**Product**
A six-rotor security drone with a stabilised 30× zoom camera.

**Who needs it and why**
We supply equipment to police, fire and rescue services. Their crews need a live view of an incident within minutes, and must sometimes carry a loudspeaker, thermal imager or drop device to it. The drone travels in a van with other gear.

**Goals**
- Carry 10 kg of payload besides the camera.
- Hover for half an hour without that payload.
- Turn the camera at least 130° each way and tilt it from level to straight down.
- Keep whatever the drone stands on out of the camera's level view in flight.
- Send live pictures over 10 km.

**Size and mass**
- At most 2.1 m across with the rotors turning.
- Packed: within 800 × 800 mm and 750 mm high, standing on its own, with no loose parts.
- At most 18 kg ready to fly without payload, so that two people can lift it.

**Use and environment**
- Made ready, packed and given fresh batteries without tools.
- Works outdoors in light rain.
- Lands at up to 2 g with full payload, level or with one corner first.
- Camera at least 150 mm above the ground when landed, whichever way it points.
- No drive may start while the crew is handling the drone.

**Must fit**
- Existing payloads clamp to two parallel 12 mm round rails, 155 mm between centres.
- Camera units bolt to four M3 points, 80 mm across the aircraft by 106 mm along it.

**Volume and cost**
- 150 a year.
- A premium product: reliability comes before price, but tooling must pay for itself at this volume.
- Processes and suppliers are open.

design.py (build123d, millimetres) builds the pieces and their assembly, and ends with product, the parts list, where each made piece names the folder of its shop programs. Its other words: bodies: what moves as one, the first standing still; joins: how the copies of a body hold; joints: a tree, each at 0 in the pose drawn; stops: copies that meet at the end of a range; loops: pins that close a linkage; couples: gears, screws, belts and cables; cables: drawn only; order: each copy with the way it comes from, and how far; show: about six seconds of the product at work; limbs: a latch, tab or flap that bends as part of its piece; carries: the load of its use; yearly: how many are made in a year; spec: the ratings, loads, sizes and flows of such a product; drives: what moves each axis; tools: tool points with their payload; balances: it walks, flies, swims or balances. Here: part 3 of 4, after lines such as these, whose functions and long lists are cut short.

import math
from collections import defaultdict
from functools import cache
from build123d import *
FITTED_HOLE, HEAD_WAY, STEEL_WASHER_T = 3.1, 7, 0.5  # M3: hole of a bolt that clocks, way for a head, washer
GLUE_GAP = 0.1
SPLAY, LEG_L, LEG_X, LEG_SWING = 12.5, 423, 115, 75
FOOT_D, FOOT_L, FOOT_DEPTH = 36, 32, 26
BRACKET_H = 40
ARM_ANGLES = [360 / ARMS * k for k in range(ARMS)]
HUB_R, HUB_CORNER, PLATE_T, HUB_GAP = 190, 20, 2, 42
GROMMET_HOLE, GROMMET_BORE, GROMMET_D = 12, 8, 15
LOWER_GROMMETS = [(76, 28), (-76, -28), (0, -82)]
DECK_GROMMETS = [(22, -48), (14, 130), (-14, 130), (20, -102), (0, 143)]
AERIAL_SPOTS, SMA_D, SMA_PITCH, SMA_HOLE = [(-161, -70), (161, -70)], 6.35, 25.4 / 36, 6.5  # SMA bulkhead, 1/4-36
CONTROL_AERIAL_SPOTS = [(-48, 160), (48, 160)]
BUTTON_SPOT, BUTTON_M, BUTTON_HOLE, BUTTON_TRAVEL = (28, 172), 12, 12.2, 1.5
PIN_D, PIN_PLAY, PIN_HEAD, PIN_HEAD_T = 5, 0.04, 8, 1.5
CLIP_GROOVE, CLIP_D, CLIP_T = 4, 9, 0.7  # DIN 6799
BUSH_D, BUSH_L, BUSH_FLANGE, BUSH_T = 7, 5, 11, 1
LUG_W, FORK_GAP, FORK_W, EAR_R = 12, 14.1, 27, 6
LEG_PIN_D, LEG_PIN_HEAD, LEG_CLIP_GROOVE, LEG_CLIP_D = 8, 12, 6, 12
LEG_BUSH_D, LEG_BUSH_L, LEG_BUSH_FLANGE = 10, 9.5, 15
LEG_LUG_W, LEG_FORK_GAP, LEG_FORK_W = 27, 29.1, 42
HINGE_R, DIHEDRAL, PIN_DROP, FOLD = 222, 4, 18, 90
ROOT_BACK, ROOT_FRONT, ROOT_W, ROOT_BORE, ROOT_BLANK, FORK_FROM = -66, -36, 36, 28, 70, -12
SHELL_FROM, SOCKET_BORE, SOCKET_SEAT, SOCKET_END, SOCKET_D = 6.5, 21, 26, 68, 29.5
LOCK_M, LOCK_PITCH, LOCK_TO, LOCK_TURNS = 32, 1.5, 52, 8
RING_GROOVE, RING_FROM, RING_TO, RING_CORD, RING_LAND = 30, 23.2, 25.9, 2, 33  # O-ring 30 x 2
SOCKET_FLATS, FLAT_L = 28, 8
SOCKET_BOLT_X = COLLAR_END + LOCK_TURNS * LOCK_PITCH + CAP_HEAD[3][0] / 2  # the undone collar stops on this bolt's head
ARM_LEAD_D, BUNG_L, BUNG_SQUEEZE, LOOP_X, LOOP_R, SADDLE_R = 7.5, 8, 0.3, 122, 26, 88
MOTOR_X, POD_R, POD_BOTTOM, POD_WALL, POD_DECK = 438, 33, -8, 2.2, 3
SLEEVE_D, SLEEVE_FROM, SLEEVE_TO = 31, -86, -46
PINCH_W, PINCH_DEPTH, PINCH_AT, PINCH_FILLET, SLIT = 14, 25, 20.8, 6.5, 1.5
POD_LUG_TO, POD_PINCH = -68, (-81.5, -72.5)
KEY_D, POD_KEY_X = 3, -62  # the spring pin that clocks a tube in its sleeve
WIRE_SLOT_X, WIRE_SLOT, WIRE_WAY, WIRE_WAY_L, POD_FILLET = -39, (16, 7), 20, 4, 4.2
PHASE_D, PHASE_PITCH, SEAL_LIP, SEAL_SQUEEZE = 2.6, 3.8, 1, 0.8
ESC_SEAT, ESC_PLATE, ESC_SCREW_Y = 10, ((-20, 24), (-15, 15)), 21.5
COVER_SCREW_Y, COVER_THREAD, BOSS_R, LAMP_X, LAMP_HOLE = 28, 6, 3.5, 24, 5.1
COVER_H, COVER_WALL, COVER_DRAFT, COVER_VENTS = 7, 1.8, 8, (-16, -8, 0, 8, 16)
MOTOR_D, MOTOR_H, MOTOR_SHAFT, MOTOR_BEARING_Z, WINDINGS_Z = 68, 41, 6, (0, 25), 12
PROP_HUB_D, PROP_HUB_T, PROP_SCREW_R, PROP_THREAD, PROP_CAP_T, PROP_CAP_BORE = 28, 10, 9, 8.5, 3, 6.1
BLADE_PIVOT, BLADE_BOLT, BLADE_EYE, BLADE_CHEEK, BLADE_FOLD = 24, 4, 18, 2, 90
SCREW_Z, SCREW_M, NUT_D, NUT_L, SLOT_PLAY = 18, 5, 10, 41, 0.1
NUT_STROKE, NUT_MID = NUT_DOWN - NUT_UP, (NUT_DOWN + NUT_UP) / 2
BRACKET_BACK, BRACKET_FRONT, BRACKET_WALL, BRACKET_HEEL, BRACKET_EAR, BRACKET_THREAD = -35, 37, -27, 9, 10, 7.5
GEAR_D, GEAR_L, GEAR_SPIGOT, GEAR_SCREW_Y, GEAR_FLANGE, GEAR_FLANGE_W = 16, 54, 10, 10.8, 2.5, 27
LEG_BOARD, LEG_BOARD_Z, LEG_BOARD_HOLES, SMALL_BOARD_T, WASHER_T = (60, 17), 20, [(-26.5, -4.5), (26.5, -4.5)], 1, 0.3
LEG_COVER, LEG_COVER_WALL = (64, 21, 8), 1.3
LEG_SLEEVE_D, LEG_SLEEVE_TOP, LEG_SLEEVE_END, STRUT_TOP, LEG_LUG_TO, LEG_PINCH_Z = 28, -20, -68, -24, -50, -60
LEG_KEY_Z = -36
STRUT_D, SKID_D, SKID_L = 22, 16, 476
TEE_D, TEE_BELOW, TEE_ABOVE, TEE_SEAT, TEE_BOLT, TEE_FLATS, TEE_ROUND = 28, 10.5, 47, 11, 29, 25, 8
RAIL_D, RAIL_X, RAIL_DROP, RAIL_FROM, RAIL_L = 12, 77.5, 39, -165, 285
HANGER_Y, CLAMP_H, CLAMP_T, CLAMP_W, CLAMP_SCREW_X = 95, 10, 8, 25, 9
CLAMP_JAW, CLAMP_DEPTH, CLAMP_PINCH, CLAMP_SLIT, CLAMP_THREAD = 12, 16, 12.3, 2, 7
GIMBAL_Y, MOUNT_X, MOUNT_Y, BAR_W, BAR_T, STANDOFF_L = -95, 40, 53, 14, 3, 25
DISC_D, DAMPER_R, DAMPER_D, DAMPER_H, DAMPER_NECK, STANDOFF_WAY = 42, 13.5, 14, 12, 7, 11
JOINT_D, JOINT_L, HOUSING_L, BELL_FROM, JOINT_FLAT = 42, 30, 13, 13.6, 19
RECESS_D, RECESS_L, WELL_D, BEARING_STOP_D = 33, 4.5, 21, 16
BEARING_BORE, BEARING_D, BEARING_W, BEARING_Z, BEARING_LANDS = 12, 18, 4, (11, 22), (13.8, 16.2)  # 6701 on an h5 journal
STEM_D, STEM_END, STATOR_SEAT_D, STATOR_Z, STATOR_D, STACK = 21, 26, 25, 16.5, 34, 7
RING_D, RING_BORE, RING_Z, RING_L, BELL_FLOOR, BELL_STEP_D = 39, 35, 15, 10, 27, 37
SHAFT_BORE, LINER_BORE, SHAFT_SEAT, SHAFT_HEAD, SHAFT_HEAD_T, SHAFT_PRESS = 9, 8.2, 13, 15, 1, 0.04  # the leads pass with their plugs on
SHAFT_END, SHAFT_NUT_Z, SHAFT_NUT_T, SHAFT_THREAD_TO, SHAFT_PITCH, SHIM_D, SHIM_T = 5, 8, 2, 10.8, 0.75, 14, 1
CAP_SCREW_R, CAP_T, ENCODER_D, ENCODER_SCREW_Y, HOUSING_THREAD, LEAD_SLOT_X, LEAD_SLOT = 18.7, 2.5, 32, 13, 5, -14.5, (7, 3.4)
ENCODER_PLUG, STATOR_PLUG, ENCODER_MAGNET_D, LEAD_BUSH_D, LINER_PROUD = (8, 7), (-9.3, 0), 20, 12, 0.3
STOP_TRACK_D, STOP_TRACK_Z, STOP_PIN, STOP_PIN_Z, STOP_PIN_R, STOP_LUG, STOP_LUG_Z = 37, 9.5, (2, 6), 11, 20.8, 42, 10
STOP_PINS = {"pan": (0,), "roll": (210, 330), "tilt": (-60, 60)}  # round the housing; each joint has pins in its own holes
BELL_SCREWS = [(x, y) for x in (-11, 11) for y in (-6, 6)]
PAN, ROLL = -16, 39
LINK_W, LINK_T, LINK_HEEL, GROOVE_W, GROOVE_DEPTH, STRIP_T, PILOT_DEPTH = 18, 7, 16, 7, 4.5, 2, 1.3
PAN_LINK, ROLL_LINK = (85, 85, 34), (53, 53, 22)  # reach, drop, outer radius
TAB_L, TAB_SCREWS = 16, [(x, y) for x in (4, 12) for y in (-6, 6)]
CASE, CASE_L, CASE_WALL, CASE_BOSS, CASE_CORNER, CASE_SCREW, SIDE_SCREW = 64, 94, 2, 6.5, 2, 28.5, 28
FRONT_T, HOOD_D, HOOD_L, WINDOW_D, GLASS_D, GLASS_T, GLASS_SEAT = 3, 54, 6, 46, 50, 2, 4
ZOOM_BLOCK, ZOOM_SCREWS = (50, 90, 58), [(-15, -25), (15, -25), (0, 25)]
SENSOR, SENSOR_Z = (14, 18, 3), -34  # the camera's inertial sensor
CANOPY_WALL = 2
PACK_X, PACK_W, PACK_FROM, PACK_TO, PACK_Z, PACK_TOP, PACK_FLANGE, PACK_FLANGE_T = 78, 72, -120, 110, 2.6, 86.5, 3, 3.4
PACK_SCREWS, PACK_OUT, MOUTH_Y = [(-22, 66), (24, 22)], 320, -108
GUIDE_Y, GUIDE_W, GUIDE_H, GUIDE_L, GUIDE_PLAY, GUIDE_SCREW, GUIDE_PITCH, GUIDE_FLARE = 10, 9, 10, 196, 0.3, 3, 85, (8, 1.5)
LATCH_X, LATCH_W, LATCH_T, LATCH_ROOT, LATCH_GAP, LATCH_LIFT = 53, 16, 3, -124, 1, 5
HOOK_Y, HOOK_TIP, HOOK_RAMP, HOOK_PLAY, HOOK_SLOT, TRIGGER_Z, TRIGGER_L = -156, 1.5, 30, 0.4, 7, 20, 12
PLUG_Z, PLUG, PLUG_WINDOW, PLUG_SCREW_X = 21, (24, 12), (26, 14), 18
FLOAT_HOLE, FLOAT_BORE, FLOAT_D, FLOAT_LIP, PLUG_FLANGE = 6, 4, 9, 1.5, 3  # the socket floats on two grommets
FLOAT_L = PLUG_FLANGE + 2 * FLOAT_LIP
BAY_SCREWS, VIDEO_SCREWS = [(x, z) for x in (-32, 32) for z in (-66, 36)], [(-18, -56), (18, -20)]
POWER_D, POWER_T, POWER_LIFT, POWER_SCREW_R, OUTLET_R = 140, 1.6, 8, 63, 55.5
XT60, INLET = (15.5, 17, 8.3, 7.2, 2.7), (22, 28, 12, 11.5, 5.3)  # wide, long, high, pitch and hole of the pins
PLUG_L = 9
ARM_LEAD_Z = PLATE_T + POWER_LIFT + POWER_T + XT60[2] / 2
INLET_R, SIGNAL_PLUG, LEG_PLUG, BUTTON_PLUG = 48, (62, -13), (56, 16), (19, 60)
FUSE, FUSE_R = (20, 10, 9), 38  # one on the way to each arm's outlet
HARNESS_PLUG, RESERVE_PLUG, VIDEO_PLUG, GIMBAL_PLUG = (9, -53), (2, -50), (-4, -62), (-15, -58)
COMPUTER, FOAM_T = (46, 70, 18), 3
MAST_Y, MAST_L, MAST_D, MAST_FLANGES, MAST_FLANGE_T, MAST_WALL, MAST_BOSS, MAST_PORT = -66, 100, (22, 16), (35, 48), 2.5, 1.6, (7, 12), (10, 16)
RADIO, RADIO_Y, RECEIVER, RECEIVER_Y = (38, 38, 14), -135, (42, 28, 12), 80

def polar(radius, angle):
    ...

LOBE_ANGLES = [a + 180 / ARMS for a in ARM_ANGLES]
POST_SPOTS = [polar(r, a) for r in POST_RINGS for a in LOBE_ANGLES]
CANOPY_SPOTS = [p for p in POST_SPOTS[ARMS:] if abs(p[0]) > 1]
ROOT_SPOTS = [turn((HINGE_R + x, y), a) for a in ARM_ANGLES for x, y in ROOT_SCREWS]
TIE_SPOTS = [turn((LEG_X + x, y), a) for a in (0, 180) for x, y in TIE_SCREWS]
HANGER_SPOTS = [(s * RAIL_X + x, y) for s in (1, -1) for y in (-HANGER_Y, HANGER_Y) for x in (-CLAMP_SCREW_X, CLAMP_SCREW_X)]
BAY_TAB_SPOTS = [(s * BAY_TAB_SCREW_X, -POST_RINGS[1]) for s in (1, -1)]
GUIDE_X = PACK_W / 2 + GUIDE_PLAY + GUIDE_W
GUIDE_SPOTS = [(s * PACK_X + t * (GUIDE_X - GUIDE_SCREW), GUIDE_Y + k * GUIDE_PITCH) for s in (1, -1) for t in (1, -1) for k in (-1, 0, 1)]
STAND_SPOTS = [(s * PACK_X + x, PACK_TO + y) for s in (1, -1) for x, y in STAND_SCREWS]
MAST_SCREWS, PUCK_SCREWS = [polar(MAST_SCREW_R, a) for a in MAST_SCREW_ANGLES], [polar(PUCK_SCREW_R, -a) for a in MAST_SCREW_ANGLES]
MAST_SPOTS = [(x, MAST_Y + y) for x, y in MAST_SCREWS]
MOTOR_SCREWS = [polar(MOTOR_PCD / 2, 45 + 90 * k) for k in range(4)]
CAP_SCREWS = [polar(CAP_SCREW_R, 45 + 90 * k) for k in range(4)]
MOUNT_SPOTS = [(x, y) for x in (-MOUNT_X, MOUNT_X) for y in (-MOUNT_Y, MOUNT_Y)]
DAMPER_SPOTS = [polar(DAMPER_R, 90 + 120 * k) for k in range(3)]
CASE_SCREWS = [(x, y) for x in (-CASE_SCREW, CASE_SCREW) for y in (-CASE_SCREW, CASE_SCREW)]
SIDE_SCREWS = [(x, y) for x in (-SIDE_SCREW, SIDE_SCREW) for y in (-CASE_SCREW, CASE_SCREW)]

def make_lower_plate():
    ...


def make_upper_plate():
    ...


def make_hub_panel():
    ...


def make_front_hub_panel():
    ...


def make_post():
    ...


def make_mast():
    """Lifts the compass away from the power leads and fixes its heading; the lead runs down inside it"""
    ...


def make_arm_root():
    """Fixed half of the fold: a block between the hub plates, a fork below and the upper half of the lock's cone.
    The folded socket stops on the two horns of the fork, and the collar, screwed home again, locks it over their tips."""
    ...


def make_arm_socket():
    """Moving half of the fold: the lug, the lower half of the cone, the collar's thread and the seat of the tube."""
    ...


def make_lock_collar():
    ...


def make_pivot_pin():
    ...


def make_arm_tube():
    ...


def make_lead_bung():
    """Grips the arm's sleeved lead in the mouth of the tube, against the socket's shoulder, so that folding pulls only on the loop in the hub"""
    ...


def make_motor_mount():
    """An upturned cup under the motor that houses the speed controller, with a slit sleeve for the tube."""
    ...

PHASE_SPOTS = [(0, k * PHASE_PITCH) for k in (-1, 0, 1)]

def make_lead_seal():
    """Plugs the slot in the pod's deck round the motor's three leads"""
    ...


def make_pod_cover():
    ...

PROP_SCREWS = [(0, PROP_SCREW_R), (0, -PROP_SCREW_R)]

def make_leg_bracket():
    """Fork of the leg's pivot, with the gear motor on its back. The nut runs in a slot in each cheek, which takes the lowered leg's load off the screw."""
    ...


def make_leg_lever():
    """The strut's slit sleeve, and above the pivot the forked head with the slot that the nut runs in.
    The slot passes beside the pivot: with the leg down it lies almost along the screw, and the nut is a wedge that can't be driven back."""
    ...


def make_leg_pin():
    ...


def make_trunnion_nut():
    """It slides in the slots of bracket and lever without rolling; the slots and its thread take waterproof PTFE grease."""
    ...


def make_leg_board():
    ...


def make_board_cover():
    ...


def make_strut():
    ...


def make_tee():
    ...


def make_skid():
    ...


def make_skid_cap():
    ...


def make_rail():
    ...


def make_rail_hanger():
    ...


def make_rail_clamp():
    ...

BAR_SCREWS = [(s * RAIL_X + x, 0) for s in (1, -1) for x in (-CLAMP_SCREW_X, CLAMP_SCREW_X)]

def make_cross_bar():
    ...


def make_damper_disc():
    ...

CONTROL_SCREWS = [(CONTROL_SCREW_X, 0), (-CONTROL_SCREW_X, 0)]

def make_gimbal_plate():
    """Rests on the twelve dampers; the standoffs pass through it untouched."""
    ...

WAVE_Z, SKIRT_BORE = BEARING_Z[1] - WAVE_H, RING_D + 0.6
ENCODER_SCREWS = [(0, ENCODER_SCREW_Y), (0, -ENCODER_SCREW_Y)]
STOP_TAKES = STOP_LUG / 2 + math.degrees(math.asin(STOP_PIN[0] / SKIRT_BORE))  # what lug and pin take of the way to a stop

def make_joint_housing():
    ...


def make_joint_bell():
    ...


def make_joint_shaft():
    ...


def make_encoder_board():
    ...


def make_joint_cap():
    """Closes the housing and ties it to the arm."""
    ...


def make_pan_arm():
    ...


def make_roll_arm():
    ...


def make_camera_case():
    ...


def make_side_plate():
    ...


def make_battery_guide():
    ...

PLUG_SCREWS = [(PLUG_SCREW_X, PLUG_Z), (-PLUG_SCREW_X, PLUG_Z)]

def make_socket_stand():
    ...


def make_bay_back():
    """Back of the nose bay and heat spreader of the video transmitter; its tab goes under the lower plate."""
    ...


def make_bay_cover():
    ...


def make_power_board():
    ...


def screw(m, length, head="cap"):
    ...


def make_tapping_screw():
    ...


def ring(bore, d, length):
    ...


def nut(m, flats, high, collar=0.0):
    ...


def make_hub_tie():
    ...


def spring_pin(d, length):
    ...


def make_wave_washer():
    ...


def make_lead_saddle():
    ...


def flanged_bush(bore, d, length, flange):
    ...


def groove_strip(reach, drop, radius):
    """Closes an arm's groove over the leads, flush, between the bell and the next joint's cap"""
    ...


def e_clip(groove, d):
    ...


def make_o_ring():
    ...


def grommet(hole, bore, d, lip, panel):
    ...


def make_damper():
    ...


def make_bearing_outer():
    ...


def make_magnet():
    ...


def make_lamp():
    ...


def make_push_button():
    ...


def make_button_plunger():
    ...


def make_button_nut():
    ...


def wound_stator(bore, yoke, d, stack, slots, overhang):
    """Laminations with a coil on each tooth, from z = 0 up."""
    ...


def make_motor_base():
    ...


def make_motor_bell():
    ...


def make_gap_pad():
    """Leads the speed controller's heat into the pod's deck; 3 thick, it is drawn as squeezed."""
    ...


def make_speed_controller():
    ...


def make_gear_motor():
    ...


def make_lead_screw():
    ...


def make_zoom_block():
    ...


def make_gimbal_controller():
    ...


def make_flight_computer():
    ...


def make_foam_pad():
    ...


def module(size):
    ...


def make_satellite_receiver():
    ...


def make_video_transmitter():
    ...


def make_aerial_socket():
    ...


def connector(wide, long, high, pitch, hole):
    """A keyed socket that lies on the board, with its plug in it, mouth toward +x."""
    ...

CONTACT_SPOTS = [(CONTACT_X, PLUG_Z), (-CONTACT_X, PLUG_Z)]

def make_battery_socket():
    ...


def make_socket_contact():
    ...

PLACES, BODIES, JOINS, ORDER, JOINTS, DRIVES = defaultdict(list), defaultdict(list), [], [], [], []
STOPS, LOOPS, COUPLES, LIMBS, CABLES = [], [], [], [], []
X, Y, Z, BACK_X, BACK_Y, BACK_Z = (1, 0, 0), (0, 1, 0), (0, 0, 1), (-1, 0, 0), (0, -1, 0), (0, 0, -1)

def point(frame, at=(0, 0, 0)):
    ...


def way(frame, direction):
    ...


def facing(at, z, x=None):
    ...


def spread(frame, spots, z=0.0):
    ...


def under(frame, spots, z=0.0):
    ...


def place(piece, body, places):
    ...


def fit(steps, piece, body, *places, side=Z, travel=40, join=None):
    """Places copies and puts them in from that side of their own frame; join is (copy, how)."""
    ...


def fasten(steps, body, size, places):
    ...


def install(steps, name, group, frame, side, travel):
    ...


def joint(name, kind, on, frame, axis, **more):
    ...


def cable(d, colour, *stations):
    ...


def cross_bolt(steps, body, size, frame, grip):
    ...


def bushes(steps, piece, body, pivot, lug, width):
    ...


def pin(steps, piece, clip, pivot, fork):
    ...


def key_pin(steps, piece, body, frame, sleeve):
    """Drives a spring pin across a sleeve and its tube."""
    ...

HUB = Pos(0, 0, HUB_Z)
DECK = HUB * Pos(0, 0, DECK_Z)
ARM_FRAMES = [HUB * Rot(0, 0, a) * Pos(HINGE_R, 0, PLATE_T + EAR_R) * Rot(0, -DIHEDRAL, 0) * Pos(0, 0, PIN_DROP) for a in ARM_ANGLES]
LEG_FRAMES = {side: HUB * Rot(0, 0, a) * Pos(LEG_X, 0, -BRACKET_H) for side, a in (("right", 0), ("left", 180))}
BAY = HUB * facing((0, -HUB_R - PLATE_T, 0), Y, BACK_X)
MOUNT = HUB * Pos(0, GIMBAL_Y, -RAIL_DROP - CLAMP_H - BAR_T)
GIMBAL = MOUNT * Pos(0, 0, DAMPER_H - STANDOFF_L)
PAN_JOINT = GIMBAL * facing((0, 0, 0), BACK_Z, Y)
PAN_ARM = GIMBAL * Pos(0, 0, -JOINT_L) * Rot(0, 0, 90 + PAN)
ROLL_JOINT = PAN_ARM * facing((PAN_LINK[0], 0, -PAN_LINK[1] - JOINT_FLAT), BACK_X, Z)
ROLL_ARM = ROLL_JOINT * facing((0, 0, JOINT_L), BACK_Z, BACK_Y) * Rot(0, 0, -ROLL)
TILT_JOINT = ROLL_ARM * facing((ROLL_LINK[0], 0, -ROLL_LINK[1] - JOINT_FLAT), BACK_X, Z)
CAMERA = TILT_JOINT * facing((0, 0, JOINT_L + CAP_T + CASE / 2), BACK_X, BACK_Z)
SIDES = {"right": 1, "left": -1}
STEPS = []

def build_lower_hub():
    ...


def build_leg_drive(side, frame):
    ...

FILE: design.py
def build_rails():
    for s in (1, -1):
        steps, rail = [], HUB * facing((s * RAIL_X, 0, -RAIL_DROP), BACK_Y, X)
        tube_name = fit(steps, "Rail", "frame", rail * Pos(0, 0, -RAIL_FROM - RAIL_L))
        rings = [("Rail clamp", GIMBAL_Y + MOUNT_Y, 180), ("Rail hanger", -HANGER_Y, 0), ("Rail clamp", GIMBAL_Y - MOUNT_Y, 180), ("Rail hanger", HANGER_Y, 0)]
        for piece, y, flip in rings:
            at = rail * Pos(0, 0, -y) * Rot(0, 0, flip)
            fit(steps, piece, "frame", at, side=Z if y < 0 else BACK_Z, travel=(y - RAIL_FROM if y < 0 else RAIL_FROM + RAIL_L - y) + 10, join=(tube_name, "clamp"))
            fasten(steps, "frame", "Cap screw M3x12", [at * facing((CLAMP_JAW / 2, -CLAMP_PINCH, 0), X)])
        install(STEPS, f"rail {len(PLACES['Rail'])}", steps, HUB, BACK_Z, 60)
    fasten(STEPS, "frame", "Button screw M3x8", spread(HUB, HANGER_SPOTS, PLATE_T))


def build_nose_bay():
    steps = []
    fit(steps, "Bay back", "frame", BAY)
    fit(steps, "Video transmitter", "frame", BAY, side=BACK_Z)
    fasten(steps, "frame", "Button screw M3x6", spread(BAY, VIDEO_SCREWS, PLATE_T))
    fit(steps, "Bay cover", "frame", BAY, side=BACK_Z)
    fit(steps, "Tapping screw", "frame", *spread(BAY, BAY_SCREWS, PLATE_T), travel=12)
    ORDER.append({"group": "nose bay", "steps": steps})
    STEPS.append({"put": ["@nose bay"], "path": [[0, 0, -4], [0, -40, 0]]})
    fasten(STEPS, "frame", "Button screw M3x10", spread(HUB, BAY_TAB_SPOTS, PLATE_T))
    fit(STEPS, "Lock nut", "frame", *under(HUB, BAY_TAB_SPOTS, -PLATE_T), travel=10)


def build_deck():
    for angle in LOBE_ANGLES:  # bedded on sealant
        fit(STEPS, "Front hub panel" if angle == 270 else "Hub panel", "frame", HUB * Rot(0, 0, angle) * Pos(0, 0, PLATE_T), travel=HUB_GAP + 5, join=("Lower plate-1", "glue"))
    steps, mast_steps, mast = [], [], DECK * Pos(0, MAST_Y, 0)
    plate = fit(steps, "Upper plate", "frame", DECK * Pos(0, 0, -PLATE_T))
    fit(steps, "Grommet", "frame", *spread(DECK, DECK_GROMMETS), travel=10, join=(plate, "snap"))
    button = DECK * Pos(*BUTTON_SPOT, 0)
    steps.append({"put": place("Arming button", "frame", [button]) + place("Button plunger", "arming", [button]), "from": list(Z), "travel": 30})
    fit(steps, "Button nut", "frame", button, side=BACK_Z, travel=25)
    joint("arming", "slide", "frame", button, BACK_Z, range=[0, BUTTON_TRAVEL])
    fit(steps, "Battery guide", "frame", *[DECK * Pos(s * PACK_X + t * GUIDE_X, GUIDE_Y, 0) * Rot(0, 0, -90 * t) for s in (1, -1) for t in (1, -1)])
    fasten(steps, "frame", "Button screw M3x10", under(DECK, GUIDE_SPOTS, -PLATE_T))
    fit(mast_steps, "Mast", "frame", mast)
    fit(mast_steps, "Satellite receiver", "frame", mast * Pos(0, 0, MAST_L))
    fasten(mast_steps, "frame", "Button screw M3x8", under(mast, PUCK_SCREWS, MAST_L - MAST_FLANGE_T))
    install(steps, "mast", mast_steps, DECK, Z, 20)
    fit(steps, "Tapping screw", "frame", *under(DECK, MAST_SPOTS, -PLATE_T), travel=12)
    stands = spread(DECK, [(PACK_X, PACK_TO), (-PACK_X, PACK_TO)])
    fit(steps, "Socket stand", "frame", *stands)
    fasten(steps, "frame", "Button screw M3x10", spread(DECK, STAND_SPOTS, PLATE_T))
    fit(steps, "Lock nut", "frame", *under(DECK, STAND_SPOTS, -PLATE_T), travel=10)
    for s, at in zip(SIDES, stands):
        group, floats = [], [at * facing((x, PLATE_T, z), Y) for x, z in PLUG_SCREWS]
        unit = place("Battery socket", "frame", [at]) + place("Socket contact", "frame", [at * facing((x, 0, z), Y) for x, z in CONTACT_SPOTS])
        group.append({"put": unit})
        fit(group, "Socket grommet", "frame", *[seat * Pos(0, 0, FLOAT_L - FLOAT_LIP) for seat in floats], travel=8, join=(unit[0], "snap"))
        fit(group, "Socket sleeve", "frame", *floats, travel=8)
        install(steps, f"{s} socket", group, at, Y, 40)
        fasten(steps, "frame", "Button screw M3x16", [at * facing((x, 0, z), BACK_Y) for x, z in PLUG_SCREWS])
        fit(steps, "Washer", "frame", *[seat * Pos(0, 0, FLOAT_L) for seat in floats], travel=10)
        fit(steps, "Lock nut", "frame", *[seat * Pos(0, 0, FLOAT_L + STEEL_WASHER_T) for seat in floats], travel=10)
    pad = fit(steps, "Foam pad", "frame", DECK, join=(plate, "glue"))  # here and under both radios the glue is double-sided tape
    fit(steps, "Flight computer", "frame", DECK * Pos(0, 0, FOAM_T), join=(pad, "glue"))
    fit(steps, "Telemetry radio", "frame", DECK * Pos(0, RADIO_Y, 0), join=(plate, "glue"))
    fit(steps, "Control receiver", "frame", DECK * Pos(0, RECEIVER_Y, 0), join=(plate, "glue"))
    install(STEPS, "deck", steps, HUB, Z, 70)
    fasten(STEPS, "frame", "Button screw M3x8", spread(DECK, ROOT_SPOTS + TIE_SPOTS + [p for p in POST_SPOTS if p not in CANOPY_SPOTS]))


def build_arm(k, frame):
    arm, lock, rotor, steps, pod_steps, cover_steps = f"arm {k}", f"lock {k}", f"rotor {k}", [], [], []
    pivot, pod = frame * Pos(0, 0, -PIN_DROP), frame * Pos(MOTOR_X, 0, 0)
    motor = pod * Pos(0, 0, SLEEVE_D / 2)
    mount = fit(pod_steps, "Motor mount", arm, pod)
    fit(pod_steps, "Lead seal", arm, motor * Pos(WIRE_SLOT_X, 0, 0), travel=8, join=(mount, "press"))
    unit = place("Motor base", arm, [motor]) + place("Motor bell", rotor, [motor * Rot(0, 0, 90)]) + place("Motor windings", arm, [motor * Pos(0, 0, WINDINGS_Z)])
    pod_steps.append({"put": unit + place("Motor bearing", arm, [motor * Pos(0, 0, z) for z in MOTOR_BEARING_Z]), "from": way(pod, Z), "travel": 20})
    fasten(pod_steps, arm, "Button screw M4x8", under(motor, MOTOR_SCREWS, -POD_DECK))
    fit(pod_steps, "Gap pad", arm, pod * Pos(0, 0, ESC_SEAT), side=BACK_Z, travel=25)
    fit(pod_steps, "Speed controller", arm, pod * Pos(0, 0, ESC_SEAT), side=BACK_Z, travel=25)
    fasten(pod_steps, arm, "Button screw M2.5x6", under(pod, [(0, ESC_SCREW_Y), (0, -ESC_SCREW_Y)], ESC_SEAT - 1.5))
    cover = fit(cover_steps, "Pod cover", arm, pod * Pos(0, 0, POD_BOTTOM))
    fit(cover_steps, "Position lamp", arm, *under(pod, [(LAMP_X, 0)], POD_BOTTOM - COVER_H + COVER_WALL + 1), side=BACK_Z, travel=15, join=(cover, "glue"))
    install(pod_steps, f"cover {k}", cover_steps, pod, BACK_Z, 20)
    fasten(pod_steps, arm, "Button screw M2.5x6", under(pod, [(0, COVER_SCREW_Y), (0, -COVER_SCREW_Y)], POD_BOTTOM - 2))
    socket = fit(steps, "Arm socket", arm, frame)
    bushes(steps, "Bush", arm, pivot, socket, LUG_W)
    o_ring = fit(steps, "O ring", arm, frame * facing(((RING_FROM + RING_TO) / 2, 0, 0), X), travel=50)
    collar = fit(steps, "Lock collar", lock, frame, side=X, travel=60)
    seat, tube_steps = frame * facing((SOCKET_SEAT, 0, 0), X, Z), []
    arm_tube = fit(tube_steps, "Arm tube", arm, seat, join=(socket, "glue"))
    fit(tube_steps, "Lead bung", arm, seat, side=BACK_Z, travel=12, join=(arm_tube, "press"))
    install(steps, f"tube {k}", tube_steps, frame, X, 50)
    bolt = cross_bolt(steps, arm, "Cap screw M3x35", frame * facing((SOCKET_BOLT_X, 0, 0), Y, Z), SOCKET_FLATS)
    install(steps, f"pod {k}", pod_steps, frame, X, 50)
    key_pin(steps, "Spring pin 3x30", arm, pod * Pos(POD_KEY_X, 0, 0), mount)
    fasten(steps, arm, "Cap screw M3x14", [pod * facing((x, -PINCH_W / 2, -PINCH_AT), BACK_Y) for x in POD_PINCH])
    JOINS.append([mount, arm_tube, "clamp"])
    install(STEPS, arm, steps, frame, X, 40)
    pin(STEPS, "Pivot pin", "E clip", pivot, FORK_W)
    root, undone = f"Arm root-{k}", 360 * LOCK_TURNS
    joint(arm, "hinge", "frame", pivot, Y, range=[0, FOLD], after={lock: undone, f"blade {k}a": BLADE_FOLD, f"blade {k}b": -BLADE_FOLD}, holds_by=[collar, root])
    joint(lock, "screw", arm, frame, X, pitch=LOCK_PITCH, range=[0, undone], holds_by=[o_ring, collar])
    joint(rotor, "hinge", arm, motor, Z)
    STOPS.extend([{"joint": arm, "at": 0, "between": [socket, root]}, {"joint": arm, "at": FOLD, "between": [socket, root]},
                  {"joint": lock, "at": 0, "between": [collar, root]}, {"joint": lock, "at": undone, "between": [collar, bolt]}])
    DRIVES.append({"joint": rotor, "by": unit[:2], "rated": 1.15, "peak": 2, "speed": 36000})


def build_leg(side, frame):
    leg, steps, strut = f"{side} leg", [], frame * Rot(0, -SPLAY, 0)
    foot = strut * Pos(0, 0, -LEG_L)
    tee = fit(steps, "Tee", leg, foot)
    skid = fit(steps, "Skid", leg, foot * facing((0, -SKID_L / 2, 0), Y, X), travel=SKID_L / 2 + 20, join=(tee, "glue"))
    tube_name = fit(steps, "Strut", leg, foot * Pos(0, 0, TEE_SEAT), travel=45, join=(tee, "glue"))
    for z in (0, TEE_BOLT):
        cross_bolt(steps, leg, "Cap screw M3x30", foot * facing((0, 0, z), X), TEE_FLATS)
    for end in (Y, BACK_Y):
        at = foot * facing(Vector(end) * (SKID_L / 2 - FOOT_DEPTH), end)
        fit(steps, "Front skid cap" if at.position.Y < 0 else "Rear skid cap", leg, at, join=(skid, "press"))
    install(STEPS, leg, steps, strut, BACK_Z, 50)
    lever = f"Leg lever-{len(PLACES['Strut'])}"
    key_pin(STEPS, "Spring pin 3x26", leg, strut * Pos(0, 0, LEG_KEY_Z), lever)
    fasten(STEPS, leg, "Cap screw M4x14", [strut * facing((-PINCH_AT, -PINCH_W / 2, LEG_PINCH_Z), BACK_Y)])
    JOINS.append([lever, tube_name, "clamp"])


def bearing(steps, name, on, frame, z, side, join):
    rings = place("Bearing outer ring", on, [frame * Pos(0, 0, z)]) + place("Bearing inner ring", name, [frame * Pos(0, 0, z)])
    steps.append({"put": rings, "from": way(frame, side), "travel": 22})
    JOINS.append([rings[0], *join])


def build_joint(name, on, frame, link, middle):
    """One gimbal joint as a group; link is the frame of what its bell carries, middle the angle that centres it between its stops."""
    steps, bell_steps = [], []
    turning, (rear, front) = link * facing((0, 0, JOINT_L), BACK_Z, X), BEARING_Z
    housing = fit(steps, "Joint housing", on, frame)
    pins = [fit(steps, "Spring pin 2x6", on, frame * Rot(0, 0, a) * facing((STOP_PIN_R, 0, STOP_PIN_Z), X, Y), travel=8, join=(housing, "press")) for a in STOP_PINS[name]]
    bearing(steps, name, on, frame, rear, BACK_Z, (housing, "press"))
    fit(steps, "Wave washer", on, frame * Pos(0, 0, WAVE_Z), travel=10)
    stator = fit(steps, "Gimbal stator", on, frame * Pos(0, 0, STATOR_Z), travel=15, join=(housing, "glue"))
    bell = fit(bell_steps, "Joint bell", name, turning)
    shaft = fit(bell_steps, "Joint shaft", name, turning, travel=30, join=(bell, "press"))
    fit(bell_steps, "Shaft liner", name, turning * Pos(0, 0, SHAFT_END - LINER_PROUD), travel=30, join=(shaft, "glue"))  # keeps the twisting leads off the steel
    rotor = fit(bell_steps, "Gimbal rotor", name, turning * Pos(0, 0, RING_Z), side=BACK_Z, travel=25, join=(bell, "glue"))
    fit(bell_steps, "Shim", name, turning * Pos(0, 0, BELL_FLOOR - SHIM_T), side=BACK_Z, travel=25)
    bearing(bell_steps, name, on, frame, front, BACK_Z, (housing, "glue"))  # the wave washer sets the preload, then retaining compound takes up the seat's play
    fit(bell_steps, "Bearing spacer", name, turning * Pos(0, 0, rear + BEARING_W), side=BACK_Z, travel=20)
    install(steps, f"{name} bell", bell_steps, frame, Z, 25)
    fit(steps, "Shim", name, turning * Pos(0, 0, rear - SHIM_T), side=BACK_Z, travel=16)
    fit(steps, "Shaft nut", name, turning * Pos(0, 0, SHAFT_NUT_Z), side=BACK_Z, travel=16)
    fit(steps, "Encoder magnet", name, turning * Pos(0, 0, SHAFT_END), side=BACK_Z, travel=12, join=(shaft, "glue"))  # its glue locks the nut too
    fit(steps, "Encoder board", on, *under(frame, [(0, 0)], RECESS_L), travel=10)
    fasten(steps, on, "Cap screw M2x5", under(frame, ENCODER_SCREWS, RECESS_L - SMALL_BOARD_T))
    reach = 180 - (STOP_PINS[name][-1] - STOP_PINS[name][0]) / 2 - STOP_TAKES
    ends = [middle - reach, middle + reach]  # the controller keeps 6 degrees off the stops
    joint(name, "hinge", on, turning * Pos(0, 0, JOINT_L), BACK_Z, range=ends)
    STOPS.extend({"joint": name, "at": end, "between": [bell, stop]} for end, stop in zip(ends, (pins[0], pins[-1])))
    DRIVES.append({"joint": name, "by": [stator, rotor], "rated": 0.07, "peak": 0.1, "speed": 90})
    return steps

def build_gimbal():
    steps, camera_steps = [], []
    side = TILT_JOINT * facing((0, 0, JOINT_L), BACK_Z, X)
    plate = fit(steps, "Gimbal plate", "frame", GIMBAL)
    discs = spread(GIMBAL, MOUNT_SPOTS, -DAMPER_H - PLATE_T)
    for disc in discs:
        first = len(PLACES["Damper"])
        fit(steps, "Damper", "frame", *spread(disc, DAMPER_SPOTS, PLATE_T), side=BACK_Z, travel=10, join=(plate, "snap"))
        name = fit(steps, "Damper disc", "frame", disc, side=BACK_Z, travel=10)
        JOINS.extend([name, f"Damper-{first + k + 1}", "snap"] for k in range(len(DAMPER_SPOTS)))
    fit(steps, "Standoff", "frame", *spread(MOUNT, MOUNT_SPOTS, -STANDOFF_L))
    fasten(steps, "frame", "Button screw M3x8", under(MOUNT, MOUNT_SPOTS, -STANDOFF_L - PLATE_T))
    bars = spread(MOUNT, [(0, MOUNT_Y), (0, -MOUNT_Y)])
    fit(steps, "Cross bar", "frame", *bars)
    fasten(steps, "frame", "Button screw M3x10", spread(MOUNT, MOUNT_SPOTS, BAR_T))
    install(steps, "pan joint", build_joint("pan", "frame", PAN_JOINT, PAN_ARM, -PAN), PAN_JOINT, Z, 40)
    fasten(steps, "frame", "Cap screw M2x6", spread(GIMBAL, CAP_SCREWS, PLATE_T))
    fit(steps, "Lead bush", "frame", GIMBAL * Pos(0, 0, PLATE_T), travel=8, join=(plate, "glue"))
    fit(steps, "Gimbal controller", "frame", GIMBAL * Pos(0, 0, PLATE_T))
    fasten(steps, "frame", "Button screw M2.5x6", under(GIMBAL, CONTROL_SCREWS))
    # The plugged leads go through each shaft before its arm is screwed on; each cap, and the camera's back plate, closes over a plug that is already in
    for piece, body, link, name, frame, carried, middle in (("Pan arm", "pan", PAN_ARM, "roll", ROLL_JOINT, ROLL_ARM, ROLL), ("Roll arm", "roll", ROLL_ARM, "tilt", TILT_JOINT, side, 0)):
        arm = fit(steps, piece, body, link, side=BACK_Z, travel=20)
        fasten(steps, body, "Cap screw M2x10", under(link, BELL_SCREWS, -LINK_T))
        group = build_joint(name, body, frame, carried, middle)
        if name == "tilt":
            fit(group, "Side plate", name, side * Pos(0, 0, -CAP_T), side=BACK_Z, travel=10)
            fasten(group, name, "Cap screw M2x5", under(side, BELL_SCREWS, -CAP_T))
        install(steps, f"{name} joint", group, frame, BACK_X, 60)
        fit(steps, "Joint cap", body, frame * Pos(0, 0, -CAP_T), side=BACK_Z, travel=10)
        fasten(steps, body, "Cap screw M2x6", under(frame, CAP_SCREWS + [(JOINT_FLAT + x, y) for x, y in TAB_SCREWS], -CAP_T))
        fit(steps, f"{piece} strip", body, link, side=(0.6, 0, 0.8), travel=8, join=(arm, "glue"))
    case = fit(camera_steps, "Camera case", "tilt", CAMERA)
    fit(camera_steps, "Inertial sensor", "tilt", CAMERA * facing((CASE / 2 - CASE_WALL, CASE / 2 - CASE_BOSS - SENSOR[0] / 2, SENSOR_Z), BACK_X, Y), join=(case, "glue"), travel=10)
    fit(camera_steps, "Zoom block", "tilt", CAMERA, travel=100)
    fasten(camera_steps, "tilt", "Button screw M2.5x6", spread(CAMERA * facing((0, -CASE / 2, 0), BACK_Y, X), ZOOM_SCREWS))
    front = CAMERA * Pos(0, 0, CASE_L / 2)
    hood = fit(camera_steps, "Front plate", "tilt", front, travel=15)
    fit(camera_steps, "Window", "tilt", front * Pos(0, 0, FRONT_T + HOOD_L - GLASS_SEAT), travel=10, join=(hood, "glue"))
    fasten(camera_steps, "tilt", "Cap screw M2x6", spread(front, CASE_SCREWS, FRONT_T))
    install(steps, "camera", camera_steps, CAMERA, BACK_X, 40)
    fasten(steps, "tilt", "Cap screw M2x6", spread(side, SIDE_SCREWS))
    fit(steps, "Back plate", "tilt", *under(CAMERA, [(0, 0)], -CASE_L / 2), travel=10)
    fasten(steps, "tilt", "Cap screw M2x6", under(CAMERA, CASE_SCREWS, -CASE_L / 2 - CAP_T))
    install(STEPS, "gimbal", steps, HUB, BACK_Z, 60)
    fasten(STEPS, "frame", "Button screw M3x8", [at for bar in bars for at in under(bar, BAR_SCREWS)])


def build_battery(side, s):
    """It slides in until it stops on the socket's stand and its latch drops into the deck."""
    body, latch, steps = f"{side} battery", f"{side} latch", []
    pack = fit(steps, "Battery", body, DECK * Pos(s * PACK_X, 0, 0))
    nose = fit(steps, f"{side.title()} battery nose", body, DECK, side=BACK_Y)
    fit(steps, "Cap screw M3x8", body, *[DECK * facing((s * (PACK_X + x), PACK_FROM - 3, z), BACK_Y) for x, z in PACK_SCREWS], travel=100)
    install(STEPS, body, steps, DECK, BACK_Y, PACK_OUT)
    half = (LATCH_W + LATCH_GAP) / 2
    LIMBS.append({"name": latch, "of": nose, "box": [[s * LATCH_X - half, HOOK_Y - TRIGGER_L - 1, -PLATE_T - 1], [s * LATCH_X + half, LATCH_ROOT, TRIGGER_Z + LATCH_T + 1]],
                  "at": point(DECK, (s * LATCH_X, LATCH_ROOT, PACK_Z + LATCH_T / 2)), "axis": list(BACK_X), "range": [0, LATCH_LIFT]})
    joint(body, "slide", "frame", DECK * Pos(s * PACK_X, 0, PACK_Z), BACK_Y, range=[0, PACK_OUT], after={latch: LATCH_LIFT}, holds_by=[nose, "Upper plate-1"], comes_out=True)
    STOPS.append({"joint": body, "at": 0, "between": [pack, f"Socket stand-{len(PLACES['Battery'])}"]})


def build_propeller(k, frame):
    """Parked across its arm; neighbours turn opposite ways. Both blades are folded back along the arm before the arm is."""
    rotor, hand, seat = f"rotor {k}", "CCW" if k % 2 else "CW", frame * Pos(MOTOR_X, 0, SLEEVE_D / 2 + MOTOR_H) * Rot(0, 0, 90)
    unit = place(f"Propeller hub {hand}", rotor, [seat])
    for blade, at in ((f"blade {k}a", seat), (f"blade {k}b", seat * Rot(0, 0, 180))):
        unit += place(f"Propeller {hand}", blade, [at])
        joint(blade, "hinge", rotor, at * Pos(BLADE_PIVOT, 0, PROP_HUB_T / 2), Z, range=[-BLADE_FOLD, BLADE_FOLD], holds_by=[unit[0], unit[-1]])
    STEPS.append({"put": unit, "from": way(seat, Z), "travel": 20})
    fit(STEPS, "Propeller cap", rotor, seat * Pos(0, 0, PROP_HUB_T), travel=10)
    fasten(STEPS, rotor, "Cap screw M3x20", spread(seat, PROP_SCREWS, PROP_HUB_T + PROP_CAP_T))


def finish_aircraft():
    for piece, at in zip(("Video aerial", "Telemetry aerial", "Control aerial", "Control aerial"), spread(HUB, AERIAL_SPOTS + CONTROL_AERIAL_SPOTS, -2)):
        fit(STEPS, piece, "frame", at, side=BACK_Z, travel=12)
    fit(STEPS, "Canopy", "frame", DECK, travel=130)
    fit(STEPS, "Washer", "frame", *spread(DECK, CANOPY_SPOTS, CANOPY_WALL), travel=5)
    fasten(STEPS, "frame", "Button screw M3x10", spread(DECK, CANOPY_SPOTS, CANOPY_WALL + STEEL_WASHER_T))
    for side, s in SIDES.items():
        build_battery(side, s)
    for k, frame in enumerate(ARM_FRAMES, 1):
        build_propeller(k, frame)


build_lower_hub()
for leg_side, leg_frame in LEG_FRAMES.items():
    build_leg_drive(leg_side, leg_frame)
build_rails()
build_nose_bay()
for number, arm_frame in enumerate(ARM_FRAMES, 1):  # each lead is looped, tied and plugged in while the hub is open; the pods rest on trestles until it is shut
    build_arm(number, arm_frame)
build_deck()
for leg_side, leg_frame in LEG_FRAMES.items():
    build_leg(leg_side, leg_frame)
build_gimbal()
finish_aircraft()


# Supply rails and what hangs on them
#   44.4 V, 43 A hovering as drawn, 81 A with the full payload, 192 A for seconds: two fused 6S batteries in series > floating sockets > 8 AWG leads >
#       battery connector > shunt on the power board, which is varnished. Pulling a battery isolates all.
#       six speed controllers (50 A): a 40 A fuse on the power board, XT60 and a sleeved 14 AWG pair for each arm; each feeds its motor (36 A peak) by three 16 AWG leads, and its position lamp
#   Four converters on the power board, each behind a fuse of its own:
#   12 V, 5 A, switched: 5 A fuse > 10 A plug, 18 AWG > gimbal controller (0.5 A), zoom block (0.35 A) and three motors (1 A each at most)
#       gimbal controller: three motor drivers and encoder inputs > a lead to each encoder board and stator; a lead to the inertial sensor in the camera,
#       from which it holds the horizon; micro coax > zoom block
#   12 V, 5 A, switched: a 1.5 A fuse each > video transmitter (0.8 A) and two leg boards (1 A each)
#       leg board: H bridge > gear motor by a twin lead; its two Hall sensors, taught at the stops, end the stroke
#   5 V, 2 A, twice, on two plugs: the flight computer's main and reserve inlets, and from its ports satellite receiver, telemetry radio and control receiver
#   Signals: flight computer > harness > power board > buffer > a twisted pair to each speed controller, leg board and the gimbal controller
#   Aerials, all under the hub, by coax: two for the control receiver, one each for telemetry and video
#   The momentary arming button is read by the power board's safety controller, which wakes up safe: the buffer is shut and both 12 V rails are off, so no
#   drive runs. A long press only readies it: buffer and rails come on when the pilot, standing clear, then throws a switch on the transmitter, which
#   reaches the controller through the flight computer's harness. That switch or the next press shuts all again, until a new long press.
#   While the flight computer reports the rotors running, button and switch are ignored and the buffer
#   is held open past the controller; the pilot then stops them from the transmitter, well clear of the blades.
#   A twin, twisted or many-core lead is drawn as one cable, and the small plugs at its ends are left out

LOOP_SIDES = (1, -1, 1, -1, -1, 1)


def wire_arm(k, frame):
    """Power pair and throttle lead share a braided sleeve. Between saddle and bung it lies in a loop, which gives the 25 that folding takes."""
    arm, spoke, pod, s = f"arm {k}", HUB * Rot(0, 0, ARM_ANGLES[k - 1]), frame * Pos(MOTOR_X, 0, 0), LOOP_SIDES[k - 1]
    outlet, rise, low = OUTLET_R + XT60[1] - XT60[4] + PLUG_L, ARM_LEAD_D + 0.5, -(ARM_LEAD_D + FITTED_HOLE) / 2 - 0.1
    loop = [("frame", spoke, (LOOP_X + y, s * (LOOP_R - x), ARM_LEAD_Z + rise * a / 360), (x, s * y, 0)) for a in range(0, 361, 90) for x, y in [polar(LOOP_R, a)]]
    cable(ARM_LEAD_D, "black", ("frame", spoke, (outlet, 0, ARM_LEAD_Z), X), ("frame", spoke, (SADDLE_R + 5, 0, ARM_LEAD_Z), X), *loop, ("frame", frame, (ROOT_BACK, 0, 2.5), X),
          ("frame", frame, (-EAR_R, 0, 0), X), (arm, frame, (SOCKET_SEAT, 0, 0), X), (arm, frame, (SOCKET_SEAT + BUNG_L, 0, 0), X), (arm, frame, (SOCKET_BOLT_X + 1.5, 0, low), X),
          (arm, pod, (POD_KEY_X, 0, low), X), (arm, pod, (SLEEVE_TO, 0, -3.8), (1, 0, 0.15)), (arm, pod, (-20, 0, -1.5), X))
    cable(2, "white", ("frame", spoke, (SIGNAL_PLUG[0] + 2, SIGNAL_PLUG[1], 14), X), ("frame", spoke, (outlet + 4, -ARM_LEAD_D / 2 - 1, ARM_LEAD_Z), (1, 1, 0)))
    bend, deck = 3 * PHASE_D, SLEEVE_D / 2
    for (_, y), colour in zip(PHASE_SPOTS, ("red", "yellow", "black")):
        cable(PHASE_D, colour, (arm, pod, (-20, y, 3.8), BACK_X), (arm, pod, (WIRE_SLOT_X + bend, y, 3.8), BACK_X), (arm, pod, (WIRE_SLOT_X, y, 3.8 + bend), Z),
              (arm, pod, (WIRE_SLOT_X, y, deck - 1.5), Z), (arm, pod, (1 - MOTOR_D / 2, y, deck + 6.1), (1, 0, 0.25)))
    cable(1, "white", (arm, pod, (17, 0, 3.6), X), (arm, pod, (LAMP_X, 0, POD_BOTTOM), BACK_Z))


def wire_hub():
    top = PLATE_T + POWER_LIFT + POWER_T
    side, (harness_x, harness_y), (_, lead_y), _, radio_way, (_, receiver_way) = PACK_X - PLUG[0] / 2, *DECK_GROMMETS
    for s, colour in ((1, "red"), (-1, "black")):
        x = s * DECK_GROMMETS[1][0]
        cable(6, colour, ("frame", DECK, (s * side, lead_y, PLUG_Z - 3.1), (-s, 0, 0)), ("frame", DECK, (x + s * 20, lead_y, PLUG_Z - 3.1), (-s, 0, 0)), ("frame", DECK, (x, lead_y, -1), BACK_Z),
              ("frame", HUB, (0.8 * x, lead_y - 27, 18), (-0.15 * s, -1, 0)), ("frame", HUB, (s * INLET[3] / 2, INLET_R + INLET[1] - INLET[4] + PLUG_L, 17), BACK_Y))
    cable(6, "blue", ("frame", DECK, (side, lead_y, PLUG_Z + 3.1), BACK_X), ("frame", DECK, (-side, lead_y, PLUG_Z + 3.1), BACK_X))
    nose, tail, port = -COMPUTER[1] / 2, COMPUTER[1] / 2, FOAM_T + 9
    cable(3.5, "grey", ("frame", DECK, (15, nose, port), (0.35, -1, 0)), ("frame", DECK, (harness_x + 1.4, harness_y - 1.2, -1), BACK_Z), ("frame", HUB, (*HARNESS_PLUG, top), BACK_Z))
    cable(2.5, "grey", ("frame", DECK, (5, nose, port), BACK_Y), ("frame", DECK, (harness_x - 2.2, harness_y + 0.8, -1), BACK_Z), ("frame", HUB, (*RESERVE_PLUG, top), BACK_Z))
    cable(3, "black", ("frame", DECK, (0, MAST_Y, MAST_L), BACK_Z), ("frame", DECK, (0, MAST_Y, port + 12), BACK_Z), ("frame", DECK, (0, MAST_Y + 12, port), Y), ("frame", DECK, (-5, nose, port), Y))
    cable(2.5, "grey", ("frame", DECK, (-12, RADIO_Y + RADIO[1] / 2, 7), Y), ("frame", DECK, (-21, MAST_Y, 9), Y), ("frame", DECK, (-15, nose, port), Y))
    cable(2.5, "grey", ("frame", DECK, (-5, tail, port), Y), ("frame", DECK, (-5, RECEIVER_Y - RECEIVER[1] / 2, 7), Y))
    cable(2, "red", ("frame", DECK * Pos(*BUTTON_SPOT, 0), (-2.5, 0, -21), BACK_Y), ("frame", HUB, (26, 100, 26), BACK_Y), ("frame", HUB, (21, 72, 23), (-0.2, -1, 0)), ("frame", HUB, (*BUTTON_PLUG, top), BACK_Z))
    for x, y in CONTROL_AERIAL_SPOTS:
        s = math.copysign(1, x)
        cable(1.8, "brown", ("frame", DECK, (s * 1.5, RECEIVER_Y + RECEIVER[1] / 2, 7), Y), ("frame", DECK, (s * 1.5, receiver_way - 8, 7), Y), ("frame", DECK, (s * 1.5, receiver_way, -1), BACK_Z),
              ("frame", HUB, (s * 5, receiver_way + 4, 26), (0.5 * s, 0.5, -1)), ("frame", HUB, (x - s * 7, y, 10.5), (s, 0, 0)))
    (left, aerial_y), (right, _) = AERIAL_SPOTS
    cable(2.5, "brown", ("frame", DECK, (14, RADIO_Y + RADIO[1] / 2, 10), Y), ("frame", DECK, (*radio_way, -1), BACK_Z), ("frame", HUB, (32, radio_way[1] + 3, 34), (1, 0.25, 0)),
          ("frame", HUB, (112, -72, 34), (1, 0.25, 0)), ("frame", HUB, (right - 6.6, aerial_y + 2.4, 10.5), (*polar(1, -20), 0)))
    bay_y, gimbal_y, controller = -HUB_R - 12, LOWER_GROMMETS[2][1], -RAIL_DROP - 2
    for d, colour, x, rest in (
            (2.5, "brown", -18, [((-60, -112, 7), (-1, 0.9, 0)), ((-115, -66, 7), (-1, 0.3, 0)), ((left + 6.6, aerial_y + 2.4, 10.5), (*polar(1, 200), 0))]),
            (3, "red", -12, [((-10, -100, 36), Y), ((-4, -75, 37), Y), ((*VIDEO_PLUG, top), BACK_Z)]),
            (3, "black", 12, [((11, -104, 20), (-0.3, 1, 0)), ((2.2, gimbal_y, 3), BACK_Z), ((2.2, gimbal_y, controller), BACK_Z)])):
        cable(d, colour, ("frame", HUB, (x, bay_y, -10), Z), ("frame", HUB, (x, bay_y + 16, 12), Y), ("frame", HUB, (x, -160, 14), Y), *[("frame", HUB, *p) for p in rest])
    cable(4, "grey", ("frame", HUB, (*GIMBAL_PLUG, top), Z), ("frame", HUB, (-8.5, -70, 28), (13, -24, 0)), ("frame", HUB, (-1.7, gimbal_y, 12), BACK_Z),
          ("frame", HUB, (-1.7, gimbal_y, controller), BACK_Z))
    for frame in LEG_FRAMES.values():
        hub, (x, y), face, end = frame * Pos(-LEG_X, 0, BRACKET_H), LOWER_GROMMETS[0], LEG_FORK_W / 2 + 3.3, NUT_MID - LEG_COVER[0] / 2
        cable(2.4, "grey", ("frame", hub, (*LEG_PLUG, top), Z), ("frame", hub, (66, 22, 25), (20, 12, 0)), ("frame", hub, (x, y, 10), BACK_Z), ("frame", hub, (x, y, -2), BACK_Z),
              ("frame", frame, (end - 1, face, LEG_BOARD_Z + 4), X), ("frame", frame, (end + 4, face, LEG_BOARD_Z + 4), X))
        cable(2, "red", ("frame", frame, (end + 3, face, LEG_BOARD_Z), BACK_X), ("frame", frame, (end - 17, face - 3, SCREW_Z), (-1, -0.3, 0)),
              ("frame", frame, (BRACKET_BACK - GEAR_L + 4, GEAR_D / 2, SCREW_Z), (-1, -0.7, 0)))


def wire_gimbal():
    """Each lead goes through the hollow shafts and along the arms' grooves as far as its own joint, or on into the camera."""
    chain = [("pan", PAN_ARM, PAN_LINK, ROLL_JOINT), ("roll", ROLL_ARM, ROLL_LINK, TILT_JOINT)]
    sunk, plug, gap = GROOVE_DEPTH - 1, (ENCODER_PLUG[0], 2.5 - ENCODER_PLUG[1], 2), (ZOOM_BLOCK[0] / 2 + CASE / 2 - CASE_WALL) / 2
    sensor = (gap + 0.8, CASE / 2 - CASE_BOSS - SENSOR[0] / 2, SENSOR_Z + SENSOR[1] / 2)
    for passes, y, colour, end in ((1, -2.4, "grey", None), (2, -0.8, "grey", None), (3, 2.4, "black", (ZOOM_BLOCK[0] / 2 + 0.8, -8, SENSOR_Z)), (3, 0.8, "white", sensor)):
        stations = [("frame", PAN_ARM, (0, y, JOINT_L + PLATE_T + 3), BACK_Z)]
        for n, (body, link, (reach, drop, radius), beyond) in enumerate(chain[:passes], 1):
            stations += [(body, link, (0, y, 1.5), BACK_Z), (body, link, (5, y, -sunk), X), (body, link, (reach - radius, y, -sunk), X),
                         (body, link, (reach - sunk, y, -radius), BACK_Z), (body, link, (reach - sunk, y, 6 - drop), BACK_Z)]
            stations += [(body, beyond, (15, y, 2.4), BACK_X), (body, beyond, plug, (-1, -1, 0))] if n == passes else [(body, beyond, (5, y, 1.5), BACK_X), (body, beyond, (0, y, 6.5), Z)]
        if end:
            stations += [("tilt", CAMERA, (CASE / 2 + 1, -y, 0), BACK_X), ("tilt", CAMERA, (gap, 3.2 - 2 * y, -6), BACK_Z), ("tilt", CAMERA, end, BACK_Z)]
        cable(1.5, colour, *stations)
    cable(1.2, "grey", ("frame", PAN_JOINT, (3.2, 2, -PLATE_T - 3), Z), ("frame", PAN_JOINT, (3.2, 2, -2), Z), ("frame", PAN_JOINT, (5.6, -1.2, 2), (3, -4, 0)), ("frame", PAN_JOINT, plug, (3, -4, 0)))
    for body, frame in (("frame", PAN_JOINT), ("pan", ROLL_JOINT), ("roll", TILT_JOINT)):
        cable(1.5, "yellow", (body, frame, (LEAD_SLOT_X, 0, RECESS_L - SMALL_BOARD_T), Z), (body, frame, (LEAD_SLOT_X, 0, STATOR_Z - 2.5), Z))


for number, arm_frame in enumerate(ARM_FRAMES, 1):
    wire_arm(number, arm_frame)
wire_hub()
wire_gimbal()


def copies(name, shape):
    return [at * shape for at in PLACES[name]]


if __name__ == "__main__":
    assembly = Compound(children=[
        *copies("Lower plate", make_lower_plate()),  # Lower plate
        *copies("Grommet", grommet(GROMMET_HOLE, GROMMET_BORE, GROMMET_D, 2, PLATE_T)),  # Grommet
        *copies("Aerial socket", make_aerial_socket()),  # Aerial socket
        *copies("Aerial nut", nut(SMA_D, 8, 2)),  # Aerial nut
        *copies("Arm root", make_arm_root()),  # Arm root
        *copies("Post", make_post()),  # Post
        *copies("Board spacer", ring(3, 6, POWER_LIFT)),  # Board spacer
        *copies("Button screw M3x8", screw(3, 8, "button")),  # Button screw M3x8
        *copies("Button screw M3x5", screw(3, 5, "button")),  # Button screw M3x5
        *copies("Power board", make_power_board()),  # Power board
        *copies("Arm connector", connector(*XT60)),  # Arm connector
        *copies("Battery connector", connector(*INLET)),  # Battery connector
        *copies("Arm fuse", module(FUSE)),  # Arm fuse
        *copies("Lead saddle", make_lead_saddle()),  # Lead saddle
        *copies("Leg bracket", make_leg_bracket()),  # Leg bracket
        *copies("Leg lever", make_leg_lever()),  # Leg lever
        *copies("Leg bush", flanged_bush(LEG_PIN_D, LEG_BUSH_D, LEG_BUSH_L, LEG_BUSH_FLANGE)),  # Leg bush
        *copies("Leg pin", make_leg_pin()),  # Leg pin
        *copies("Leg E clip", e_clip(LEG_CLIP_GROOVE, LEG_CLIP_D)),  # Leg E clip
        *copies("Bush", flanged_bush(PIN_D, BUSH_D, BUSH_L, BUSH_FLANGE)),  # Bush
        *copies("Pivot pin", make_pivot_pin()),  # Pivot pin
        *copies("E clip", e_clip(CLIP_GROOVE, CLIP_D)),  # E clip
        *copies("Trunnion nut", make_trunnion_nut()),  # Trunnion nut
        *copies("Magnet", make_magnet()),  # Magnet
        *copies("Gear motor", make_gear_motor()),  # Gear motor
        *copies("Lead screw", make_lead_screw()),  # Lead screw
        *copies("Cap screw M2.5x8", screw(2.5, 8)),  # Cap screw M2.5x8
        *copies("Nylon washer", ring(2.2, 5, WASHER_T)),  # Nylon washer
        *copies("Leg board", make_leg_board()),  # Leg board
        *copies("Board cover", make_board_cover()),  # Board cover
        *copies("Cap screw M2x12", screw(2, 12)),  # Cap screw M2x12
        *copies("Hub tie", make_hub_tie()),  # Hub tie
        *copies("Rail", make_rail()),  # Rail
        *copies("Rail clamp", make_rail_clamp()),  # Rail clamp
        *copies("Cap screw M3x12", screw(3, 12)),  # Cap screw M3x12
        *copies("Rail hanger", make_rail_hanger()),  # Rail hanger
        *copies("Bay back", make_bay_back()),  # Bay back
        *copies("Video transmitter", make_video_transmitter()),  # Video transmitter
        *copies("Button screw M3x6", screw(3, 6, "button")),  # Button screw M3x6
        *copies("Bay cover", make_bay_cover()),  # Bay cover
        *copies("Tapping screw", make_tapping_screw()),  # Tapping screw
        *copies("Button screw M3x10", screw(3, 10, "button")),  # Button screw M3x10
        *copies("Lock nut", nut(3, 5.5, 2.4, 4)),  # Lock nut
        *copies("Hub panel", make_hub_panel()),  # Hub panel
        *copies("Front hub panel", make_front_hub_panel()),  # Front hub panel
        *copies("Upper plate", make_upper_plate()),  # Upper plate
        *copies("Arming button", make_push_button()),  # Arming button
        *copies("Button plunger", make_button_plunger()),  # Button plunger
        *copies("Button nut", make_button_nut()),  # Button nut
        *copies("Battery guide", make_battery_guide()),  # Battery guide
        *copies("Mast", make_mast()),  # Mast
        *copies("Socket stand", make_socket_stand()),  # Socket stand
        *copies("Battery socket", make_battery_socket()),  # Battery socket
        *copies("Socket contact", make_socket_contact()),  # Socket contact
        *copies("Socket grommet", grommet(FLOAT_HOLE, FLOAT_BORE, FLOAT_D, FLOAT_LIP, PLUG_FLANGE)),  # Socket grommet
        *copies("Socket sleeve", ring(FITTED_HOLE, FLOAT_BORE, FLOAT_L)),  # Socket sleeve
        *copies("Button screw M3x16", screw(3, 16, "button")),  # Button screw M3x16
        *copies("Foam pad", make_foam_pad()),  # Foam pad
        *copies("Flight computer", make_flight_computer()),  # Flight computer
        *copies("Telemetry radio", module(RADIO)),  # Telemetry radio
        *copies("Control receiver", module(RECEIVER)),  # Control receiver
        *copies("Satellite receiver", make_satellite_receiver()),  # Satellite receiver
        *copies("Motor mount", make_motor_mount()),  # Motor mount
        *copies("Lead seal", make_lead_seal()),  # Lead seal
        *copies("Position lamp", make_lamp()),  # Position lamp
        *copies("Motor base", make_motor_base()),  # Motor base
        *copies("Motor bell", make_motor_bell()),  # Motor bell
        *copies("Motor windings", wound_stator(20, 41, 62, 18, 24, 2.5)),  # Motor windings
        *copies("Motor bearing", ring(MOTOR_SHAFT, 15, 5)),  # Motor bearing
        *copies("Button screw M4x8", screw(4, 8, "button")),  # Button screw M4x8
        *copies("Gap pad", make_gap_pad()),  # Gap pad
        *copies("Speed controller", make_speed_controller()),  # Speed controller
        *copies("Button screw M2.5x6", screw(2.5, 6, "button")),  # Button screw M2.5x6
        *copies("Pod cover", make_pod_cover()),  # Pod cover
        *copies("Arm socket", make_arm_socket()),  # Arm socket
        *copies("O ring", make_o_ring()),  # O ring
        *copies("Lock collar", make_lock_collar()),  # Lock collar
        *copies("Arm tube", make_arm_tube()),  # Arm tube
        *copies("Lead bung", make_lead_bung()),  # Lead bung
        *copies("Cap screw M3x35", screw(3, 35)),  # Cap screw M3x35
        *copies("Spring pin 3x30", spring_pin(KEY_D, 30)),  # Spring pin 3x30
        *copies("Cap screw M3x14", screw(3, 14)),  # Cap screw M3x14
        *copies("Tee", make_tee()),  # Tee
        *copies("Skid", make_skid()),  # Skid
        *copies("Strut", make_strut()),  # Strut
        *copies("Cap screw M3x30", screw(3, 30)),  # Cap screw M3x30
        *copies("Rear skid cap", make_skid_cap()),  # Rear skid cap
        *copies("Front skid cap", make_skid_cap()),  # Front skid cap
        *copies("Spring pin 3x26", spring_pin(KEY_D, 26)),  # Spring pin 3x26
        *copies("Cap screw M4x14", screw(4, 14)),  # Cap screw M4x14
        *copies("Gimbal plate", make_gimbal_plate()),  # Gimbal plate
        *copies("Damper", make_damper()),  # Damper
        *copies("Damper disc", make_damper_disc()),  # Damper disc
        *copies("Standoff", ring(3, 6, STANDOFF_L)),  # Standoff
        *copies("Cross bar", make_cross_bar()),  # Cross bar
        *copies("Joint housing", make_joint_housing()),  # Joint housing
        *copies("Spring pin 2x6", spring_pin(*STOP_PIN)),  # Spring pin 2x6
        *copies("Wave washer", make_wave_washer()),  # Wave washer
        *copies("Joint bell", make_joint_bell()),  # Joint bell
        *copies("Joint shaft", make_joint_shaft()),  # Joint shaft
        *copies("Shaft liner", ring(LINER_BORE, SHAFT_BORE - GLUE_GAP, JOINT_L + SHAFT_HEAD_T - SHAFT_END + 2 * LINER_PROUD)),  # Shaft liner
        *copies("Bearing outer ring", make_bearing_outer()),  # Bearing outer ring
        *copies("Bearing inner ring", ring(BEARING_BORE, BEARING_LANDS[0], BEARING_W)),  # Bearing inner ring
        *copies("Shim", ring(BEARING_BORE + 0.05, SHIM_D, SHIM_T)),  # Shim
        *copies("Bearing spacer", ring(BEARING_BORE + 0.05, SHIM_D, BEARING_Z[1] - BEARING_Z[0] - BEARING_W)),  # Bearing spacer
        *copies("Gimbal stator", wound_stator(STEM_D, STATOR_SEAT_D, STATOR_D, STACK, 12, 2.5)),  # Gimbal stator
        *copies("Gimbal rotor", ring(RING_BORE, RING_D - GLUE_GAP, RING_L)),  # Gimbal rotor
        *copies("Shaft nut", nut(BEARING_BORE, 14, SHAFT_NUT_T)),  # Shaft nut
        *copies("Encoder magnet", ring(BEARING_BORE + GLUE_GAP, ENCODER_MAGNET_D, SHAFT_NUT_Z - SHAFT_END)),  # Encoder magnet
        *copies("Encoder board", make_encoder_board()),  # Encoder board
        *copies("Cap screw M2x5", screw(2, 5)),  # Cap screw M2x5
        *copies("Cap screw M2x6", screw(2, 6)),  # Cap screw M2x6
        *copies("Lead bush", flanged_bush(10, LEAD_BUSH_D, 3, 18)),  # Lead bush
        *copies("Gimbal controller", make_gimbal_controller()),  # Gimbal controller
        *copies("Pan arm", make_pan_arm()),  # Pan arm
        *copies("Cap screw M2x10", screw(2, 10)),  # Cap screw M2x10
        *copies("Joint cap", make_joint_cap()),  # Joint cap
        *copies("Pan arm strip", groove_strip(*PAN_LINK)),  # Pan arm strip
        *copies("Roll arm", make_roll_arm()),  # Roll arm
        *copies("Side plate", make_side_plate()),  # Side plate
        *copies("Roll arm strip", groove_strip(*ROLL_LINK)),  # Roll arm strip
        *copies("Camera case", make_camera_case()),  # Camera case
        *copies("Inertial sensor", module(SENSOR)),  # Inertial sensor
        *copies("Zoom block", make_zoom_block()),  # Zoom block
